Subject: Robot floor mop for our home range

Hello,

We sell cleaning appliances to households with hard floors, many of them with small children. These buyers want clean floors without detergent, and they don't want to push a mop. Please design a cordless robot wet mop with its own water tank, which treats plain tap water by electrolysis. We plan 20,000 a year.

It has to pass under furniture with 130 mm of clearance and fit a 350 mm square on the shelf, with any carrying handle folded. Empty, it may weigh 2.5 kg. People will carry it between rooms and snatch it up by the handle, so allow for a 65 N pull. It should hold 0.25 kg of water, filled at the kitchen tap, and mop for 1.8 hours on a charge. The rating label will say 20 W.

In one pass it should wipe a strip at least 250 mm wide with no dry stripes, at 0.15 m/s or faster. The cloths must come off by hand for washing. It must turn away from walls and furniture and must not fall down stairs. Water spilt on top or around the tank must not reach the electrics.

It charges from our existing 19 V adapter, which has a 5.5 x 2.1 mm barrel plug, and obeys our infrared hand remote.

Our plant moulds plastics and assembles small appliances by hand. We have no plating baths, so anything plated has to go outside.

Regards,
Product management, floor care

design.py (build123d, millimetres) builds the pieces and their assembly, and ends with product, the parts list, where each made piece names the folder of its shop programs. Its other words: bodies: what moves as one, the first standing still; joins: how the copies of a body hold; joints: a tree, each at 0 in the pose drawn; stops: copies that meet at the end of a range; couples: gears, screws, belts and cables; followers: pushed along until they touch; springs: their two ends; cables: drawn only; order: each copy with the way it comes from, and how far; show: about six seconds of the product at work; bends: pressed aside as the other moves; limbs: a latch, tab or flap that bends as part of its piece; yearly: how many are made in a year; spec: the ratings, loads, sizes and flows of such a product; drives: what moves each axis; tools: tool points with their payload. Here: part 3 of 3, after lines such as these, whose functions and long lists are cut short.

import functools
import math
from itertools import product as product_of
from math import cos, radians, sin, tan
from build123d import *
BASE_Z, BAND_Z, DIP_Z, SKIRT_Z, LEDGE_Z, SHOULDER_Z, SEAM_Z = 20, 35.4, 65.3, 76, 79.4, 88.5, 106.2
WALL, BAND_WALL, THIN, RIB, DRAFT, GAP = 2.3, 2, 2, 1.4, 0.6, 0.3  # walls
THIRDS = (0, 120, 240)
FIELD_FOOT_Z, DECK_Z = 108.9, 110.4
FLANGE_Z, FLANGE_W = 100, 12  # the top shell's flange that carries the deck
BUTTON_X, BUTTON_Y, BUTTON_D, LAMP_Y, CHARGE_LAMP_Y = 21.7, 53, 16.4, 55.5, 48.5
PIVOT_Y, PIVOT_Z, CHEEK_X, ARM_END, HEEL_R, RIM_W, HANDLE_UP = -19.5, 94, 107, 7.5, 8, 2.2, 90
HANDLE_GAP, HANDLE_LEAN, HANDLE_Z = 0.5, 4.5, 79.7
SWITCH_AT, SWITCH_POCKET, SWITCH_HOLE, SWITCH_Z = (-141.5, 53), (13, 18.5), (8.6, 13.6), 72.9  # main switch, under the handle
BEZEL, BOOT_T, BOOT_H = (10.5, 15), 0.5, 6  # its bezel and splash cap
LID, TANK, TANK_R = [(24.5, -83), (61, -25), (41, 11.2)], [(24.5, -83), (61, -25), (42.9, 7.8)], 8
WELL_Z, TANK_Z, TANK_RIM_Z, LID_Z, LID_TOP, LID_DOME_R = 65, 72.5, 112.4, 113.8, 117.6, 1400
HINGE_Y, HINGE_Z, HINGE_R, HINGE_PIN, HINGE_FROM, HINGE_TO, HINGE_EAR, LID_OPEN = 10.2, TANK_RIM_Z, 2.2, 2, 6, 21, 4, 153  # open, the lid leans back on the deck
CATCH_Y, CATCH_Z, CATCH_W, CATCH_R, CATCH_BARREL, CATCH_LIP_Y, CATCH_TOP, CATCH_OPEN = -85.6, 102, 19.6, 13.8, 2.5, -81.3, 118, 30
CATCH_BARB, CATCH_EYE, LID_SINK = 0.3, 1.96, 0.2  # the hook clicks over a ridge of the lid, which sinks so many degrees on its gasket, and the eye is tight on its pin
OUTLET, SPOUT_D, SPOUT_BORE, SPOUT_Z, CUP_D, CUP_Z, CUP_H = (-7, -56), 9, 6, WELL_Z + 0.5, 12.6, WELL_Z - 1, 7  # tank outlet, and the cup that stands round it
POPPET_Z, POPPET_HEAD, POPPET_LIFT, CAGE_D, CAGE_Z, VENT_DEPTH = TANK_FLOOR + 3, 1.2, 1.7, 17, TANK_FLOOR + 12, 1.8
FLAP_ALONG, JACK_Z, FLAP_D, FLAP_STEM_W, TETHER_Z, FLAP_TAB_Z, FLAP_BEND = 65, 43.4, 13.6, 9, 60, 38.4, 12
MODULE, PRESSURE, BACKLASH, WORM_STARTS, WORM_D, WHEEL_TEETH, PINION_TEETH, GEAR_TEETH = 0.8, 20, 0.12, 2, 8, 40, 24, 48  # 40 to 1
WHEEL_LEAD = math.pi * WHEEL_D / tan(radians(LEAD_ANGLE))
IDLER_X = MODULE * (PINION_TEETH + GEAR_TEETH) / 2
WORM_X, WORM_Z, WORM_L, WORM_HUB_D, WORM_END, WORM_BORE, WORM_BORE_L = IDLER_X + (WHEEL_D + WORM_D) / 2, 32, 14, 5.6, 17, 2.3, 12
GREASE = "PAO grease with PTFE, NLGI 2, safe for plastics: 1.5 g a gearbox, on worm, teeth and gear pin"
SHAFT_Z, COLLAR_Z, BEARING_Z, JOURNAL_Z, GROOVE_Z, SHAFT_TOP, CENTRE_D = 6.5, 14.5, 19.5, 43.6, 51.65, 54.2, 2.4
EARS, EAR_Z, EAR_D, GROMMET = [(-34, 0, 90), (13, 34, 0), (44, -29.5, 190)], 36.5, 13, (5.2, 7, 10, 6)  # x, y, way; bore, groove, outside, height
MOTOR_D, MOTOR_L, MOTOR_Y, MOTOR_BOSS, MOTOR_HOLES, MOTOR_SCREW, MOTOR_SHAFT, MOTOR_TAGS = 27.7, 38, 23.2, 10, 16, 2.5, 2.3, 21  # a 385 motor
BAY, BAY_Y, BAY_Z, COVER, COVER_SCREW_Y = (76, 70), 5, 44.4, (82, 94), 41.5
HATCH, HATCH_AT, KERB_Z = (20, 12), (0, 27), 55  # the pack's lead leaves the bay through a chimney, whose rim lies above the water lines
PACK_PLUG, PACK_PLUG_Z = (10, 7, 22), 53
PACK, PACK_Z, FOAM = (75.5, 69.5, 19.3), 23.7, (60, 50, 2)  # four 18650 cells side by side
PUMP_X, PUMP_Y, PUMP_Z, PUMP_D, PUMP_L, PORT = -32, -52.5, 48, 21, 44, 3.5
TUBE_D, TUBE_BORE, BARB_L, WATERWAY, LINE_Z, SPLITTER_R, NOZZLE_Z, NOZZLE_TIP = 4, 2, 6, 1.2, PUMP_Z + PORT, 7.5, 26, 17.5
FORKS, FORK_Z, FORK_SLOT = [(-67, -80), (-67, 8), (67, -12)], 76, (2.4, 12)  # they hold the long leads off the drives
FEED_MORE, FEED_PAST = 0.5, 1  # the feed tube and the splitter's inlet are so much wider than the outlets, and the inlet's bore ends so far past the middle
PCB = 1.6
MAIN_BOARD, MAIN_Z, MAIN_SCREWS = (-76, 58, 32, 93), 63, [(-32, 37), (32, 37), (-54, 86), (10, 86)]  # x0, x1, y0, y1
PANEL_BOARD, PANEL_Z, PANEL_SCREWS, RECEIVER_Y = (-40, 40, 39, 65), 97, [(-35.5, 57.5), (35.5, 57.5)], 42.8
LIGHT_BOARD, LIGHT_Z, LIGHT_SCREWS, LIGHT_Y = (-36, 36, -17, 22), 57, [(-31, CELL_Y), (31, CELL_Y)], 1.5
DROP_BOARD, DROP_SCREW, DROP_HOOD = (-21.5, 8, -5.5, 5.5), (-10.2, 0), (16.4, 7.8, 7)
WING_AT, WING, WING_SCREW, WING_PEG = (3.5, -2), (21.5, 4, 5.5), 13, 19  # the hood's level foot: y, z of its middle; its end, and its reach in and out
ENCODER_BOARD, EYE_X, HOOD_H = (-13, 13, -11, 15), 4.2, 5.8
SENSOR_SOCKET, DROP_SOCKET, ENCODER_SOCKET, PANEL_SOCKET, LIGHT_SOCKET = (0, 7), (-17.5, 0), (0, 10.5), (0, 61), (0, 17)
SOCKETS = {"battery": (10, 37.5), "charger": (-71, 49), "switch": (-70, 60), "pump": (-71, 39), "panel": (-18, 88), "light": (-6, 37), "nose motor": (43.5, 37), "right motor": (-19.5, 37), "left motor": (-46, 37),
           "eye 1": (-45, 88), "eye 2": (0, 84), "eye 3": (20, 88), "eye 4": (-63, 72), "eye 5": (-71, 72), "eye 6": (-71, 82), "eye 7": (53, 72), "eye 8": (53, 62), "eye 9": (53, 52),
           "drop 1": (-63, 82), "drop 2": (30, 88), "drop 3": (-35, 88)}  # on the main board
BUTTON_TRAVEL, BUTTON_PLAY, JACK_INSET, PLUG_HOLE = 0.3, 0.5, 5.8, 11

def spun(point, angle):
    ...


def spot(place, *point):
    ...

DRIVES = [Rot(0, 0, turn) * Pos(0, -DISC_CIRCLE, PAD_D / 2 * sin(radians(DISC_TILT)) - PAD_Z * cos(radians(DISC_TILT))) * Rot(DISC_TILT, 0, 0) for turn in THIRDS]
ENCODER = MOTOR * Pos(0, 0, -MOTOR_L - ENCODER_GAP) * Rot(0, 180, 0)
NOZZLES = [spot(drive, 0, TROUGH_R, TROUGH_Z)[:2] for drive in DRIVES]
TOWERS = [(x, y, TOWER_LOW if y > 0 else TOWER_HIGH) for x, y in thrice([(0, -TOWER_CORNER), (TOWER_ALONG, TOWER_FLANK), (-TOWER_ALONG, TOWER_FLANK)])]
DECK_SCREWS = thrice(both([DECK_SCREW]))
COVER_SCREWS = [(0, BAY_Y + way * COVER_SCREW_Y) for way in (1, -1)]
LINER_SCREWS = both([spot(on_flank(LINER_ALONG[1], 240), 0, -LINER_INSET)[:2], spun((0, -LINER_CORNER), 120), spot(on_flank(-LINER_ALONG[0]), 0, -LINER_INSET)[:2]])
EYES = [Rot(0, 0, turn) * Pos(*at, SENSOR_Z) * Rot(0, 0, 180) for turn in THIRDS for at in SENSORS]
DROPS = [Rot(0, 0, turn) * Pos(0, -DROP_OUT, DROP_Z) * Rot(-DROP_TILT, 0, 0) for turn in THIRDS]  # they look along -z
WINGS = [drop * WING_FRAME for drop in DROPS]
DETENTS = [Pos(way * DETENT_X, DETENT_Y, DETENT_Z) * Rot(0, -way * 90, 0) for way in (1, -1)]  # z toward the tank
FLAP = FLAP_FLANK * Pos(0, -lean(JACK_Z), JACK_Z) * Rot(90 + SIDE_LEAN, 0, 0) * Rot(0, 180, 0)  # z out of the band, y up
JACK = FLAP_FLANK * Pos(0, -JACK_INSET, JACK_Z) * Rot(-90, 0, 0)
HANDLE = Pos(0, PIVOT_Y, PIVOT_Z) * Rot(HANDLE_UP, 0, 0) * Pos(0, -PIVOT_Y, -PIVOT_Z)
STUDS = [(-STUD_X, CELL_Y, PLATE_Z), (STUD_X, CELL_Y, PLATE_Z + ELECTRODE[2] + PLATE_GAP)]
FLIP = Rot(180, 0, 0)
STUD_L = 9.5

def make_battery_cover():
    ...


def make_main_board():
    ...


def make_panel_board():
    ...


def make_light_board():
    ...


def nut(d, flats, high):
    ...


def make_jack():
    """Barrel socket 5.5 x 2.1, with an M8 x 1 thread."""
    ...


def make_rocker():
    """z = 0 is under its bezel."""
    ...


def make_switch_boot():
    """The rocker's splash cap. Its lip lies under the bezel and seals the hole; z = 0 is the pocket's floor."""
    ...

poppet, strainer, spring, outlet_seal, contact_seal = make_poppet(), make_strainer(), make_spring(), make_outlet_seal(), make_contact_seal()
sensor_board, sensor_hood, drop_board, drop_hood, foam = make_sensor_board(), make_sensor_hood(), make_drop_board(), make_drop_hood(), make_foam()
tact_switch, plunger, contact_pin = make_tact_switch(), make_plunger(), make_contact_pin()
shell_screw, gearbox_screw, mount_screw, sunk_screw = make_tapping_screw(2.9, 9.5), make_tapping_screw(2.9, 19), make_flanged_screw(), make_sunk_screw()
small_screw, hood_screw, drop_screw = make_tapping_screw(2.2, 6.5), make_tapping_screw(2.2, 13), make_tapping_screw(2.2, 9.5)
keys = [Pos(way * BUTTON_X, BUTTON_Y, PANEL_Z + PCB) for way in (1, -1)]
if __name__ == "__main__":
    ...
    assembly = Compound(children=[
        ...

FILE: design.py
        Pos(0, BAY_Y, BASE_Z) * make_battery_cover(),  # Battery cover-1
        Pos(0, 0, MAIN_Z) * make_main_board(),  # Main board-1
        Pos(0, 0, PANEL_Z) * make_panel_board(),  # Panel board-1
        *[key * tact_switch for key in keys],  # Button switch
        *[key * plunger for key in keys],  # Switch plunger
        Pos(0, 0, LIGHT_Z) * make_light_board(),  # Light board-1
        *[Pos(x, y, LIGHT_Z + PCB) * contact_pin for x, y, _ in STUDS],  # Contact pin
        Pos(0, 0, LIGHT_Z + PCB) * contact_seal,  # Contact seal-1
        *[eye * sensor_board for eye in EYES],  # Sensor board
        *[eye * Pos(0, 0, PCB) * sensor_hood for eye in EYES],  # Sensor hood
        *[eye * Pos(0, 0, PCB + HOOD_H) * hood_screw for eye in EYES],  # Hood screw
        *[drop * drop_board for drop in DROPS],  # Drop board
        *[drop * drop_hood for drop in DROPS],  # Drop hood
        *[wing * Pos(WING_SCREW, 0, THIN / 2) * drop_screw for wing in WINGS],  # Drop screw
        JACK * make_jack(),  # Charging socket-1
        JACK * Pos(0, 0, -THIN - 2.1) * nut(8, 10, 2),  # Socket nut-1
        Pos(*SWITCH_AT, SWITCH_Z + BOOT_T) * make_rocker(),  # Main switch-1
        Pos(*SWITCH_AT, SWITCH_Z) * make_switch_boot(),  # Switch boot-1
        *[Pos(x, y, z - THIN) * FLIP * shell_screw for x, y, z in TOWERS],  # Screw
        *[Pos(*at, MAIN_Z + PCB) * shell_screw for at in MAIN_SCREWS],  # Screw
        *[Pos(*at, FLANGE_Z - THIN) * FLIP * small_screw for at in DECK_SCREWS],  # Small screw
        *[Pos(*at, PANEL_Z) * FLIP * small_screw for at in PANEL_SCREWS],  # Small screw
        *[Pos(*at, LIGHT_Z) * FLIP * small_screw for at in LIGHT_SCREWS],  # Small screw
        *[drop * Pos(*DROP_SCREW, PCB) * small_screw for drop in DROPS],  # Small screw
        *[HANDLE * Pos(*at, HANDLE_Z + 0.15) * FLIP * sunk_screw for at in LINER_SCREWS],  # Sunk screw
        *[Pos(*at, BASE_Z + 0.15) * FLIP * sunk_screw for at in COVER_SCREWS],  # Sunk screw
    ])


# ---------------------------------------------------------------- product

UP, DOWN, SIDES = [0, 0, 1], [0, 0, -1], ("nose", "right", "left")
TUBES = [f"{name.title()} tube-1" for name in SIDES]
WHITE, BLACK, BLUE = "#eceef4 plastic", "#111214 plastic", "#3a44e8 clear plastic"


def way(place, *direction):
    return [b - a for a, b in zip(spot(place), spot(place, *direction))]


def copies(name, first, last):
    return [f"{name}-{k}" for k in range(first, last + 1)]


def put(names, direction, travel, **more):
    return {"put": [names] if isinstance(names, str) else names, "from": direction, "travel": travel, **more}


def made(material, finish):
    return {"material": material, "finish": finish}


def thread(male, d, pitch, start, end):
    return {"male": male, "d": d, "pitch": pitch, "from": start, "to": end}


MADE = {
    "Chassis": made("ABS", WHITE), "Socket flap": made("TPE", "black rubber"), "Top shell": made("ABS", WHITE), "Deck": made("ABS", WHITE),
    "Band": made("PC", "#23262a plastic"), "Panel lens": made("acrylic", "#0b0d14 plastic"),  # dyed, not filled: both pass infrared, and the lens the lamp's light too
    "Button": made("ABS", BLACK), "Handle": made("ABS", WHITE), "Handle liner": made("ABS", WHITE), "Handle pin": made("stainless steel 304", "stainless steel"),
    "Tank": made("copolyester", BLUE), "Tank lid": made("ABS", WHITE), "Lid gasket": made("foam", "grey foam"), "Catch": made("copolyester", BLUE),
    "Deck gasket": made("foam", "grey foam"), "Key seal": made("silicone", "grey rubber"), "Tank detent": made("silicone", "grey rubber"),
    "Electrode": made("titanium grade 2", "platinum"), "Cell stud": {**made("titanium grade 2", "platinum"), "threads": [thread(True, 3, 0.5, [0, 0, 2], [0, 0, STUD_L])]},
    "Poppet": made("PP", "white plastic"), "Valve spring": made("stainless steel 304", "stainless steel"), "Strainer": made("copolyester", BLUE), "Outlet seal": made("silicone", "grey rubber"), "Contact seal": made("silicone", "clear"),
    "Inlet elbow": made("silicone", "grey rubber"), "Pump strap": made("TPE", "black rubber"), "Splitter": made("ABS", WHITE), "Nozzle": made("ABS", WHITE),
    "Gearbox": made("PA6-GF30", "#3a3c40 plastic"), "Gearbox lid": made("PA6-GF30", "#3a3c40 plastic"), "Motor plate": made("galvanised steel DX51D", "zinc steel"), "Worm": made("brass C360", "brass"),
    "Worm wheel": made("acetal (POM)", "#f1ecdc plastic"), "Output gear": made("PA6", "#e6dcc0 plastic"), "Output shaft": made("stainless steel 303", "stainless steel"), "Bush": made("sintered bronze", "bronze"),
    "Hook patch": made("fabric", "black fabric"), "Pad": made("fabric", "dark grey fabric"),  # nylon hook tape, and microfibre with a loop back
    "Disc": made("ABS", BLACK), "Battery cover": made("ABS", WHITE), "Battery foam": made("foam", "dark grey foam"),
    "Sensor hood": made("ABS", BLACK), "Drop hood": made("ABS", BLACK),
    **{name: made("FR4", "green") for name in ("Main board", "Panel board", "Light board", "Sensor board", "Drop board", "Encoder board")},
}
MOTOR_NAME, KEY_NAME = "brushed DC motor 385, 12 V 6 W, 5400 rpm, double shaft 2.3 with a knurled end", "tact switch 6 x 6 x 6.5 SMD, 1.6 N"
BOUGHT = {
    "Motor": {"bought": MOTOR_NAME, "material": "steel", "finish": "zinc steel", "grams": 80, "threads": [thread(False, MOTOR_SCREW, 0.45, [x, 0, 0], [x, 0, -4]) for x in (MOTOR_HOLES / 2, -MOTOR_HOLES / 2)]},
    "Motor shaft": {"bought": MOTOR_NAME, "material": "steel", "finish": "steel", "grams": 2.1},
    "Encoder magnet": {"bought": "bonded ferrite ring magnet 9 x 2.3 x 3, 6 poles", "material": "ferrite", "finish": "dark grey plastic", "grams": 0.7},
    "Bearing inner ring": {"bought": "BEARING 688"}, "Bearing outer ring": {"bought": "BEARING 688"}, "Worm bearing inner ring": {"bought": "BEARING 684"}, "Worm bearing outer ring": {"bought": "BEARING 684"},
    "Shaft seal": {"bought": "radial shaft seal 10 x 18 x 4 NBR", "material": "rubber NBR", "finish": "black rubber", "grams": 1.5},
    "Shaft clip": {"bought": "DIN6799 5", "material": "stainless steel 304"}, "Gear pin": {"bought": "ISO2338 3x24"},
    **{name: {"bought": f"grooved pin ISO 8745 2 x {length}", "material": "stainless steel 304", "finish": "stainless steel", "grams": length / 40} for name, length in (("Hinge pin", 12), ("Catch pin", 24))},
    "Stop pin": {"bought": "grooved pin with round head ISO 8746 4 x 16", "material": "stainless steel 304", "finish": "stainless steel", "grams": 2},
    "Grommet": {"bought": "rubber grommet, bore 5.2, groove 7 x 2", "material": "rubber EPDM", "finish": "black rubber", "grams": 0.3},
    "Friction ring": {"bought": "ORING 4x1.5", "material": "rubber NBR"}, "Valve seal": {"bought": "ORING 4x1.5", "material": "silicone"}, "Stud seal": {"bought": "ORING 3x1.5", "material": "rubber EPDM"},
    "Stud nut": {"bought": "ISO4032 M3", "material": "titanium grade 2"},

    "Pump": {"bought": "micro diaphragm water pump 12 V 1.5 W, 60 ml/min, with anti-siphon valve", "material": "PP", "finish": "light grey plastic", "grams": 42},
    "Feed tube": {"bought": "silicone tube 2.5 x 4.5, 62 long", "material": "silicone", "finish": "clear", "tube": TUBE_D + FEED_MORE, "grams": 0.8},
    **{name: {"bought": f"silicone tube 2 x 4, {length} long", "material": "silicone", "finish": "clear", "tube": TUBE_D, "grams": length / 90} for name, length in (("Nose tube", 85), ("Right tube", 80), ("Left tube", 80))},
    "Battery": {"bought": "Li-ion battery pack 4S1P 18650, 14.8 V 3200 mAh, with protection board and thermistor", "material": "PVC", "finish": "#2a62c8 plastic", "grams": 200},
    "Button switch": {"bought": KEY_NAME, "material": "PBT-GF30", "finish": "black plastic", "grams": 0.2}, "Switch plunger": {"bought": KEY_NAME, "material": "PBT-GF30", "finish": "black plastic", "grams": 0.1},
    "Contact pin": {"bought": "spring contact pin 2 A, gold plated, stroke 2, 0.6 N at half stroke", "material": "brass", "finish": "gold", "grams": 0.3},
    "Charging socket": {"bought": "JACK 5.5x2.1"},
    "Socket nut": {"bought": "panel nut M8 x 1, 10 across flats", "material": "brass", "finish": "nickel", "grams": 0.6, "threads": [thread(False, 8, 1, [0, 0, 0], [0, 0, 2])]},
    "Main switch": {"bought": "snap-in rocker switch KCD11, 15 x 10.5, 3 A", "material": "PA6", "finish": "black plastic", "grams": 2},
    "Switch boot": {"bought": "silicone splash cap for a KCD11 rocker", "material": "silicone", "finish": "black rubber", "grams": 0.4},
    "Battery plug": {"bought": "wire-to-wire plug pair JST SM, 3 poles, 3 A", "material": "PA6", "finish": "black plastic", "grams": 1.5},
    "Screw": {"bought": "TAPPING 2.9x9.5", "material": "stainless steel 304"}, "Gearbox screw": {"bought": "TAPPING 2.9x19"}, "Small screw": {"bought": "TAPPING 2.2x6.5"}, "Hood screw": {"bought": "TAPPING 2.2x13"}, "Drop screw": {"bought": "TAPPING 2.2x9.5"},
    "Mount screw": {"bought": "flanged tapping screw DIN 968 2.9 x 9.5", "material": "stainless steel 304", "finish": "stainless steel", "grams": 0.9, "threads": [thread(True, 2.9, -1.1, [0, 0, 0], [0, 0, -9.5])]},
    "Sunk screw": {"bought": "countersunk tapping screw ISO 7050 2.9 x 9.5", "material": "stainless steel 304", "finish": "stainless steel", "grams": 0.5, "threads": [thread(True, 2.9, -1.1, [0, 0, -1.5], [0, 0, -9.5])]},
    "Motor screw": {"bought": "ISO7045 M2.5x5"}, "Disc screw": {"bought": "ISO7045 M3x8", "material": "stainless steel 304"},
}

bodies = {
    "frame": ["Chassis-1"],
    "handle": ["Handle-1", "Handle liner-1", *copies("Sunk screw", 1, 6), *copies("Handle pin", 1, 2)],
    "tank": ["Tank-1", "Strainer-1", "Valve spring-1", "Catch pin-1", *[f"{name}-{k}" for name in ("Hinge pin", "Electrode", "Cell stud", "Stud seal", "Stud nut") for k in (1, 2)]],
    "lid": ["Tank lid-1", "Lid gasket-1"], "catch": ["Catch-1"], "valve": ["Poppet-1", "Valve seal-1"],
    "power key": ["Button-2", "Switch plunger-2"], "start key": ["Button-1", "Switch plunger-1"],
}
joints = [
    {"name": "handle", "type": "hinge", "on": "frame", "moves": "handle", "at": [0, PIVOT_Y, PIVOT_Z], "axis": [1, 0, 0], "range": [-HANDLE_UP, 0], "holds_by": ["Friction ring-1", "Handle pin-1"]},
    {"name": "tank", "type": "slide", "on": "frame", "moves": "tank", "at": [*OUTLET, TANK_Z], "axis": UP, "range": [0, 60], "comes_out": True, "holds_by": ["Tank detent-1", "Tank-1"]},
    {"name": "catch", "type": "hinge", "on": "tank", "moves": "catch", "at": [0, CATCH_Y, CATCH_Z], "axis": [1, 0, 0], "range": [0, CATCH_OPEN], "after": {"lid": -LID_SINK}, "holds_by": ["Catch-1", "Tank lid-1"]},
    {"name": "lid", "type": "hinge", "on": "tank", "moves": "lid", "at": [0, HINGE_Y, HINGE_Z], "axis": [-1, 0, 0], "range": [-LID_SINK, LID_OPEN], "after": {"catch": CATCH_OPEN}, "holds_by": "hand"},
    {"name": "valve", "type": "slide", "on": "tank", "moves": "valve", "at": [*OUTLET, POPPET_Z], "axis": UP, "range": [-POPPET_LIFT, 0]},
    *[{"name": name, "type": "slide", "on": "frame", "moves": name, "at": [x, BUTTON_Y, DECK_Z], "axis": UP, "range": [-BUTTON_TRAVEL, 0], "holds_by": [f"Switch plunger-{k}", f"Button switch-{k}"]} for k, name, x in ((1, "start key", BUTTON_X), (2, "power key", -BUTTON_X))],  # each switch's dome springs its key back
]
joins = [
    ["Socket flap-1", "Band-1", "snap"], ["Panel lens-1", "Deck-1", "glue"], ["Main switch-1", "Top shell-1", "snap"], ["Outlet seal-1", "Deck-1", "press"],
    ["Deck gasket-1", "Top shell-1", "glue"], ["Tank detent-1", "Deck-1", "snap"], ["Tank detent-2", "Deck-1", "snap"],
    ["Lid gasket-1", "Tank lid-1", "glue"], ["Catch pin-1", "Tank-1", "press"], ["Strainer-1", "Tank-1", "glue"], ["Splitter-1", "Chassis-1", "glue"], ["Inlet elbow-1", "Chassis-1", "press"],
    ["Pump strap-1", "Pump-1", "clamp"],  # a rubber strap that its two screws stretch over the pump
    ["Inlet elbow-1", "Deck-1", "press"], ["Inlet elbow-1", "Pump-1", "press"], ["Feed tube-1", "Pump-1", "press"], ["Feed tube-1", "Splitter-1", "press"],  # these and the nozzles' tubes are silicone stretched over barbs
    *[[f"Stud nut-{k}", f"Cell stud-{k}", "glue"] for k in (1, 2)],  # thread lock, which a spanner undoes
    ["Battery foam-1", "Battery cover-1", "glue"], ["Battery foam-2", "Chassis-1", "glue"],
    *[[f"{a}-{k}", b.format(k), how] for k in (1, 2) for a, b, how in (("Handle pin", "Handle-1", "press"), ("Stop pin", "Top shell-1", "press"), ("Hinge pin", "Tank-1", "press"), ("Button", "Switch plunger-{}", "press"), ("Button switch", "Panel board-1", "solder"), ("Contact pin", "Light board-1", "solder"))],
]
couples, drives, drive_steps, disc_steps = [], [], [], []
for k, (name, drive) in enumerate(zip(SIDES, DRIVES), 1):
    up, down, inward, outward = way(drive, 0, 0, 1), way(drive, 0, 0, -1), way(drive, 0, 1, 0), way(drive, 0, -1, 0)
    bodies[f"{name} disc"] = [f"{piece}-{k}" for piece in ("Disc", "Output shaft", "Output gear", "Bearing inner ring", "Shaft clip", "Disc screw", "Pad")] + copies("Hook patch", 3 * k - 2, 3 * k)
    bodies[f"{name} wheel"] = [f"Worm wheel-{k}"]
    bodies[f"{name} rotor"] = [f"Motor shaft-{k}", f"Worm-{k}", f"Worm bearing inner ring-{k}", f"Encoder magnet-{k}"]
    joints += [{"name": f"{name} {part}", "type": "hinge", "on": "frame", "moves": f"{name} {part}", "at": spot(drive, *at), "axis": axis} for part, at, axis in (("disc", (0, 0, BEARING_Z), up), ("wheel", (IDLER_X, 0, WORM_Z), up), ("rotor", (WORM_X, 0, WORM_Z), inward))]
    couples += [{"follows": f"{name} wheel", "drive": f"{name} disc", "ratio": -GEAR_TEETH / PINION_TEETH, "between": [f"Worm wheel-{k}", f"Output gear-{k}"]},
                {"follows": f"{name} rotor", "drive": f"{name} wheel", "ratio": -WHEEL_TEETH / WORM_STARTS, "between": [f"Worm-{k}", f"Worm wheel-{k}"]}]
    # 9 N mm at 5400 rpm, and 14 N mm at the driver's limit, through 40 to 1; greased, the worm gives 69% and the spur stage 95%, and the seal takes 0.02 N m
    drives.append({"joint": f"{name} disc", "by": [f"Motor-{k}", f"Motor shaft-{k}"], "rated": 0.21, "peak": 0.34, "speed": 810, "brake": False})
    joins += [[f"{a}-{k}", f"{b}-{k}", how] for a, b, how in (("Worm", "Motor shaft", "press"), ("Encoder magnet", "Motor shaft", "glue"), ("Encoder board", "Motor", "solder"), ("Bearing outer ring", "Gearbox", "press"), ("Bearing inner ring", "Output shaft", "press"),
                                                              ("Worm bearing inner ring", "Worm", "press"), ("Shaft seal", "Gearbox", "press"), ("Gear pin", "Gearbox", "press"), ("Bush", "Gearbox lid", "press"))]
    joins += [[f"Nozzle-{k}", "Chassis-1", "glue"], [TUBES[k - 1], f"Nozzle-{k}", "press"], [TUBES[k - 1], "Splitter-1", "press"], *[[patch, f"Disc-{k}", "glue"] for patch in copies("Hook patch", 3 * k - 2, 3 * k)]]
    joins += [[f"Pad-{k}", patch, "glue"] for patch in copies("Hook patch", 3 * k - 2, 3 * k)]  # hook and loop, peeled off by hand
    joins += [[f"Disc screw-{k}", f"Output shaft-{k}", "glue"], *[[screw, f"Motor-{k}", "glue"] for screw in copies("Motor screw", 2 * k - 1, 2 * k)]]  # a dry thread-locking patch that is safe for plastics, and that a driver undoes
    drive_steps += [
        {"group": f"{name} motor", "steps": [{"put": [f"Motor-{k}", f"Motor shaft-{k}"]}, put(f"Motor plate-{k}", outward, 25), put(copies("Motor screw", 2 * k - 1, 2 * k), outward, 10), put(f"Worm-{k}", outward, 15),
                                            put([f"Worm bearing inner ring-{k}", f"Worm bearing outer ring-{k}"], outward, 6), put(f"Encoder board-{k}", inward, 10), put(f"Encoder magnet-{k}", inward, 6)]},
        {"group": f"{name} lid", "steps": [{"put": [f"Gearbox lid-{k}"]}, put(f"Bush-{k}", up, 10)]},
        {"group": f"{name} drive", "steps": [
            {"put": [f"Gearbox-{k}"]}, put([f"Bearing outer ring-{k}", f"Bearing inner ring-{k}"], down, 12), put(f"Shaft seal-{k}", down, 8), put(f"Output shaft-{k}", down, 45), put(f"Gear pin-{k}", up, 20), put(f"@{name} motor", up, 25),
            put(f"Worm wheel-{k}", up, 25, lead=WHEEL_LEAD, at=spot(drive, IDLER_X, 0, WORM_Z)), put(f"Output gear-{k}", up, 30, grease=GREASE), put(f"@{name} lid", up, 20), put(copies("Gearbox screw", 4 * k - 3, 4 * k), up, 22), put(f"Shaft clip-{k}", way(drive, -1, 0, 0), 10),
            *[put(f"Grommet-{3 * k - 2 + i}", list(spun((0, 1, 0), THIRDS[k - 1] + ear[2])), 14) for i, ear in enumerate(EARS)]]},
    ]
    disc_steps += [{"group": f"{name} plate", "steps": [{"put": [f"Disc-{k}"]}, put(copies("Hook patch", 3 * k - 2, 3 * k), down, 6)]}, put(f"@{name} plate", down, 15), put(f"Disc screw-{k}", down, 14), put(f"Pad-{k}", down, 8)]

handle_under = way(HANDLE, 0, 0, -1)
order = [
    {"put": ["Chassis-1"]}, *drive_steps, *[put(f"@{name} drive", UP, 80) for name in SIDES], put(copies("Mount screw", 1, 9), UP, 14),
    *[put(copies(name, 1, len(EYES)), UP, 16) for name in ("Sensor board", "Sensor hood", "Hood screw")],
    *[{"group": f"{name} step sensor", "steps": [{"put": [f"Drop hood-{k}"]}, put(f"Drop board-{k}", way(drop, *UP), 10), put(f"Small screw-{10 + k}", way(drop, *UP), 10)]} for k, (name, drop) in enumerate(zip(SIDES, DROPS), 1)],
    *[put(f"@{name} step sensor", UP, 15) for name in SIDES], put(copies("Drop screw", 1, 3), UP, 12),
    put(copies("Nozzle", 1, 3), UP, 14), put("Splitter-1", UP, 10), {"group": "pump", "steps": [{"put": ["Pump-1"]}, put("Inlet elbow-1", [1, 0, 0], 10)]}, put("@pump", UP, 40), put("Pump strap-1", UP, 20), put(copies("Mount screw", 10, 11), UP, 12),
    {"put": ["Feed tube-1", *TUBES], "in_place": "threaded"},  # bent by hand and pushed on their barbs
    put("Charging socket-1", UP, 15), put("Socket nut-1", way(JACK, 0, 0, -1), 12), put("Main board-1", UP, 25), put(copies("Screw", 10, 13), UP, 12),
    put("Band-1", UP, 60), put("Socket flap-1", way(FLAP, 0, 0, 1), 8),
    {"group": "bow", "steps": [{"put": ["Handle-1"]}, put("Handle liner-1", handle_under, 30), put(copies("Sunk screw", 1, 6), handle_under, 12)]},
    {"group": "keys", "steps": [{"put": ["Panel board-1"]}, *[put([f"Button switch-{k}", f"Switch plunger-{k}"], UP, 6) for k in (1, 2)], put(copies("Key seal", 1, 2), UP, 10), put(copies("Button", 1, 2), UP, 8)]},
    {"group": "light", "steps": [{"put": ["Light board-1"]}, put(copies("Contact pin", 1, 2), UP, 6), put("Contact seal-1", UP, 12)]},
    {"group": "deck", "steps": [{"put": ["Deck-1"]}, put("Panel lens-1", UP, 5), put("Outlet seal-1", UP, 55), *[{"put": [f"Tank detent-{k}"], "path": [way(place, 0, 0, 12), [0, 0, 40]]} for k, place in enumerate(DETENTS, 1)],
                                put("@keys", DOWN, 20), put("@light", DOWN, 20), put(copies("Small screw", 7, 10), DOWN, 10)]},
    {"group": "switch", "steps": [{"put": ["Main switch-1"]}, {"put": ["Switch boot-1"], "in_place": "opened"}]},  # the cap is stretched over the bezel
    {"group": "top", "steps": [{"put": ["Top shell-1"]}, put("@switch", UP, 25), put("Friction ring-1", [1, 0, 0], 8), put("Friction ring-2", [-1, 0, 0], 8), put("@bow", UP, 30), put("Handle pin-1", [-1, 0, 0], 20), put("Handle pin-2", [1, 0, 0], 20),
                               put("Stop pin-1", [-1, 0, 0], 20), put("Stop pin-2", [1, 0, 0], 20), put("Deck gasket-1", UP, 15), put("@deck", UP, 60), put(copies("Small screw", 1, 6), DOWN, 10)]},
    put("@top", UP, 50), put(copies("Screw", 1, 9), DOWN, 80),
    put("Battery foam-2", DOWN, 30), put("Battery plug-1", DOWN, 60), put("Battery-1", DOWN, 30), {"group": "cover", "steps": [{"put": ["Battery cover-1"]}, put("Battery foam-1", UP, 5)]}, put("@cover", DOWN, 10), put(copies("Sunk screw", 7, 8), DOWN, 12),
    *disc_steps,
    {"group": "poppet", "steps": [{"put": ["Poppet-1"]}, {"put": ["Valve seal-1"], "in_place": "opened"}]},  # the O-ring is stretched over the fins
    {"group": "studs", "steps": [{"put": ["Cell stud-1"]}, put("Stud seal-1", UP, 12)]}, {"group": "stud", "steps": [{"put": ["Cell stud-2"]}, put("Stud seal-2", UP, 12)]},
    {"group": "sealed lid", "steps": [{"put": ["Tank lid-1"]}, put("Lid gasket-1", DOWN, 8)]},
    {"group": "tank", "steps": [{"put": ["Tank-1"]}, put("@studs", DOWN, 14), put("@stud", DOWN, 14), put("Electrode-1", UP, 40), put("Stud nut-1", UP, 40), put("Electrode-2", UP, 40), put("Stud nut-2", UP, 40),
                                put("@poppet", UP, 50), put("Valve spring-1", UP, 35), put("Strainer-1", UP, 40), put("@sealed lid", UP, 10), put("Hinge pin-1", [1, 0, 0], 16), put("Hinge pin-2", [-1, 0, 0], 16), {"put": ["Catch-1"], "path": [UP, [0, -10, 0]]}, put("Catch pin-1", [1, 0, 0], 28)]},
    put("@tank", UP, 55),
]


def lead(d, cores, finish, *corners):
    """A cable through its corners, each rounded to three and a half diameters."""
    points, radius = [Vector(*c) for c in corners], 3.5 * d
    through = [(points[0], (points[1] - points[0]).normalized())]
    for before, at, after in zip(points, points[1:], points[2:]):
        u, v = (at - before).normalized(), (after - at).normalized()
        leg = radius * tan(radians(u.get_angle(v)) / 2)
        through += [(at - u * leg, u), (at + v * leg, v)]
    through.append((points[-1], (points[-1] - points[-2]).normalized()))
    return {"d": d, "cores": cores, "finish": finish, "through": [["frame", list(at), list(heading)] for at, heading in through]}


def socket(name, z=80):
    """The last two corners of a lead that comes down into a socket of the main board."""
    return (*SOCKETS[name], z), (*SOCKETS[name], MAIN_Z + PCB)


def pin(name, offset, z):
    """The same for a single wire, to one pin of a socket that lies along y."""
    x, y = SOCKETS[name]
    return (x, y + offset, z), (x, y + offset, MAIN_Z + PCB)


def forked(side, start, z):
    """The straight run through the forks of one side."""
    return (side * FORKS[-1][0], start, z), (side * FORKS[-1][0], FORKS[1][1] + 9, z)


def rising(place, at, z):
    start = spot(place, *at, PCB)
    return start, (*start[:2], z)


def from_eye(k, z):
    return rising(EYES[k - 1], SENSOR_SOCKET, z)


def from_drop(k, run):
    return [spot(DROPS[k - 1], *DROP_SOCKET, PCB + z) for z in (0, run)]


def from_motor(k, run):
    return [spot(DRIVES[k] * ENCODER, *ENCODER_SOCKET, PCB + z) for z in (0, run)]


SIGNAL, POWER = "grey plastic", "red plastic"
# Rails: 14.8 V from the pack through a 3 A slow fuse and the main switch's two wires, 1.4 A running and 3 A at most. 3.3 V, 0.2 A and 1 A in the lamps' pulses, from a step-down converter behind
# a latch: the power key turns it on, and the controller holds it, or lets it go at the key, when idle or on a low pack; off, the robot draws under 0.1 mA.
# Charging: 19 V at the socket feeds the main board's own charger, 1 A to 16.8 V, which ends the charge, obeys the pack's thermistor and lights the charge lamp, with the main switch on or off; plugged in, the robot doesn't drive.
# An electrolytic capacitor and a suppressor diode at the charger's input take the surge of a live plug, and the diode shorts a reversed one.
# Each motor: an H-bridge, chopped to 12 V and limited to 0.85 A, and the Hall switch of its encoder board to a timer input, on one 5-core lead. Pump: a MOSFET with a flyback diode, two wires.
# Cell: a fourth H-bridge, which reverses it against scale, chops it at 0.2 A through a choke on the light board and reports its current, and the tank's lamp on the light board's 4-core lead.
# Nine eyes and three step sensors: 3 cores each, for a lamp that is pulsed, an analogue input and ground. The controller takes the dark reading from the lit one, and stops if a step sensor's difference is gone.
# Keys, both lamps and the remote's receiver: the panel's 8-core lead. Either key stops the drives; the main switch cuts their supply. No brakes.
# The leads of panel, light board and main switch are plugged while the top stands 100 above its seat. The pack's lead carries its thermistor too; its loop lets the plug out under the robot, to be mated by hand.
cables = [
    lead(2, 3, SIGNAL, *from_eye(1, 68), (-80, 90, 70), (-66, 89, 82), *socket("eye 1", 82)),
    lead(2, 3, SIGNAL, *from_eye(2, 75), *socket("eye 2", 75)),
    lead(2, 3, SIGNAL, *from_eye(3, 68), (74, 88, 70), (50, 82, 84), *socket("eye 3", 84)),
    lead(2, 3, SIGNAL, *from_eye(4, 69.8), *forked(-1, -98, 69.8), (-62, 34, 82), *socket("eye 4", 82)),
    lead(2, 3, SIGNAL, *from_eye(5, 67.7), *forked(-1, -28, 67.7), (-80, 30, 68), (-84, 54, 78), *socket("eye 5", 78)),
    lead(2, 3, SIGNAL, *from_eye(6, 66), (-104, 72, 67), (-90, 80, 79), *socket("eye 6", 79)),
    lead(2, 3, SIGNAL, *from_eye(7, 67), (95, 62, 69), (76, 69, 80), *socket("eye 7")),
    lead(2, 3, SIGNAL, *from_eye(8, 65.4), *forked(1, -28, 65.4), (68, 40, 80), *socket("eye 8")),
    lead(2, 3, SIGNAL, *from_eye(9, 67.7), *forked(1, -98, 67.7), (60, 34, 80), *socket("eye 9")),
    lead(2, 3, SIGNAL, *from_drop(1, 19), (-40, -134, 71.9), *forked(-1, -102, 71.9), (-66, 32, 86), *socket("drop 1", 86)),
    lead(2, 3, SIGNAL, *from_drop(2, 17), (100, 74, 71), (72, 84, 74), (56, 88, 80), *socket("drop 2")),
    lead(2, 3, SIGNAL, *from_drop(3, 17), (-96, 82, 73), (-80, 85, 90), *socket("drop 3", 90)),
    lead(2.6, 5, POWER, *from_motor(0, 22), (50, 15, 54), (50, 15, 80), *socket("nose motor")),
    lead(2.6, 5, POWER, *from_motor(1, 24), (-26, 27, 55), (-40, 27, 56), (-40, 27, 80), *socket("right motor")),
    lead(2.6, 5, POWER, *from_motor(2, 19), (-44, -8, 54), (-50, 17, 56), (-50, 17, 80), *socket("left motor")),
    lead(2.4, 3, "black plastic", (*HATCH_AT, PACK_Z + PACK[2]), (*HATCH_AT, PACK_PLUG_Z)),
    lead(2.4, 3, "black plastic", (*HATCH_AT, PACK_PLUG_Z + PACK_PLUG[2]), (*HATCH_AT, 89), (46, 27, 89), (46, 46, 89), (20, 46, 84), *socket("battery", 84)),
    lead(2.4, 2, "black plastic", spot(JACK, 0, 0, -13), spot(JACK, 0, 0, -23), (*spot(JACK, 0, 0, -23)[:2], 65.4), *forked(-1, -90, 65.4), (-90, 30, 63), (-92, 49, 63), (-92, 49, 82), *socket("charger", 82)),
    *[lead(1.6, 1, colour, (SWITCH_AT[0] + 1.8, SWITCH_AT[1] + tag, SWITCH_Z - 12.5), (-124, 45 + 15 * k, SWITCH_Z - 12.5), (-104 + 3 * k, 18 + 4 * k, 69), (-82 - 3 * k, 4 + 4 * k, 92), (-84 - 3 * k, 58 + 4 * k, 92), *pin("switch", 4 * k - 2, 92))
      for k, (colour, tag) in enumerate(((POWER, 0), ("orange plastic", 4.8)))],
    *[lead(1.3, 1, colour, (PUMP_X - PUMP_L - 2, PUMP_Y + 7 * side, PUMP_Z), (-83, PUMP_Y + 7 * side, PUMP_Z), (-83, PUMP_Y + 7 * side, 56), (-78, PUMP_Y + 7 * side, z), *forked(-1, -12, z), (-71, 27, z + 4), *pin("pump", -side, z + 4))
      for colour, side, z in (("black plastic", 1, 73.7), (POWER, -1, 75.1))],
    lead(2.2, 4, SIGNAL, *rising(Pos(0, 0, LIGHT_Z), LIGHT_SOCKET, 84), (-30, 24, 86), (-34, 56, 86), (-6, 62, 80), *socket("light")),
    lead(2.6, 8, SIGNAL, (*PANEL_SOCKET, PANEL_Z), (*PANEL_SOCKET, 84), (36, 54, 84), (40, 76, 90), (-18, 68, 90), *socket("panel", 88)),
]

product = {
    "name": "Three-disc wet-mop robot",
    "yearly": 20000,
    "pieces": {**{name: {"folder": name.lower().replace(" ", "_"), **words} for name, words in MADE.items()}, **BOUGHT},
    "bodies": bodies,
    "joins": joins,
    "joints": joints,
    "couples": couples,
    "drives": drives,
    "stops": [{"joint": "tank", "at": 0, "between": ["Tank-1", "Deck-1"]}, {"joint": "handle", "at": 0, "between": ["Handle-1", "Stop pin-1"]}, *[{"joint": "catch", "at": at, "between": ["Catch-1", "Tank-1"]} for at in (0, CATCH_OPEN)]],
    "bends": [[soft, "Tank-1"] for soft in ("Lid gasket-1", *copies("Tank detent", 1, 2))],
    "limbs": [{"name": "flap", "of": "Socket flap-1", "box": [[-10, -10, -4], [10, FLAP_BEND, 2]], "at": spot(FLAP, 0, FLAP_BEND, 0.8), "axis": way(FLAP, -1, 0, 0), "range": [0, 110]}],
    "followers": [{"joint": "valve", "between": ["Poppet-1", "Deck-1"], "toward": -1}],
    "springs": [{"copy": "Valve spring-1", "from": ["valve", [*OUTLET, POPPET_Z + POPPET_HEAD]], "to": ["tank", [*OUTLET, CAGE_Z]]}],
    "tools": [{"on": "Tank-1", "at": [0, -30, 90], "payload_kg": 0.27}],  # its only payload is the tank's water
    "cables": cables,
    "order": order,
    "show": [
        {"move": {"lid": -LID_SINK}, "seconds": 0.1}, {"move": {"catch": CATCH_OPEN}, "seconds": 0.3}, {"move": {"lid": 80}, "seconds": 0.6},
        {"move": {"lid": -LID_SINK}, "seconds": 0.5}, {"move": {"catch": 0}, "seconds": 0.3}, {"move": {"lid": 0}, "seconds": 0.1},
        {"move": {"handle": -HANDLE_UP}, "seconds": 1}, {"move": {"start key": -BUTTON_TRAVEL}, "seconds": 0.2}, {"move": {"start key": 0}, "light": True, "seconds": 0.2},
        {"move": {"right disc": -900, "left disc": 900}, "seconds": 1.7, "steady": True},
        {"move": {"nose disc": 810, "right disc": -90, "left disc": 1710}, "seconds": 1.5, "steady": True},
    ],
    "spec": {"size": [315, 295, None], "grams": 2000, "grease": GREASE, "volts": 14.8, "watts": 20, "run_hours": 1.8, "loads": [{"on": "Handle-1", "newtons": 65, "way": UP}],
             "flows": [{"of": "water", "bar": 0.1, "in": [0, TANK[2][1] - 1, TANK_RIM_Z - VENT_DEPTH + 0.6], "out": [*at, NOZZLE_TIP + 1], "open": {"valve": 0}, "shut": {"valve": -POPPET_LIFT}, "bore": 0.8} for at in NOZZLES]},
}
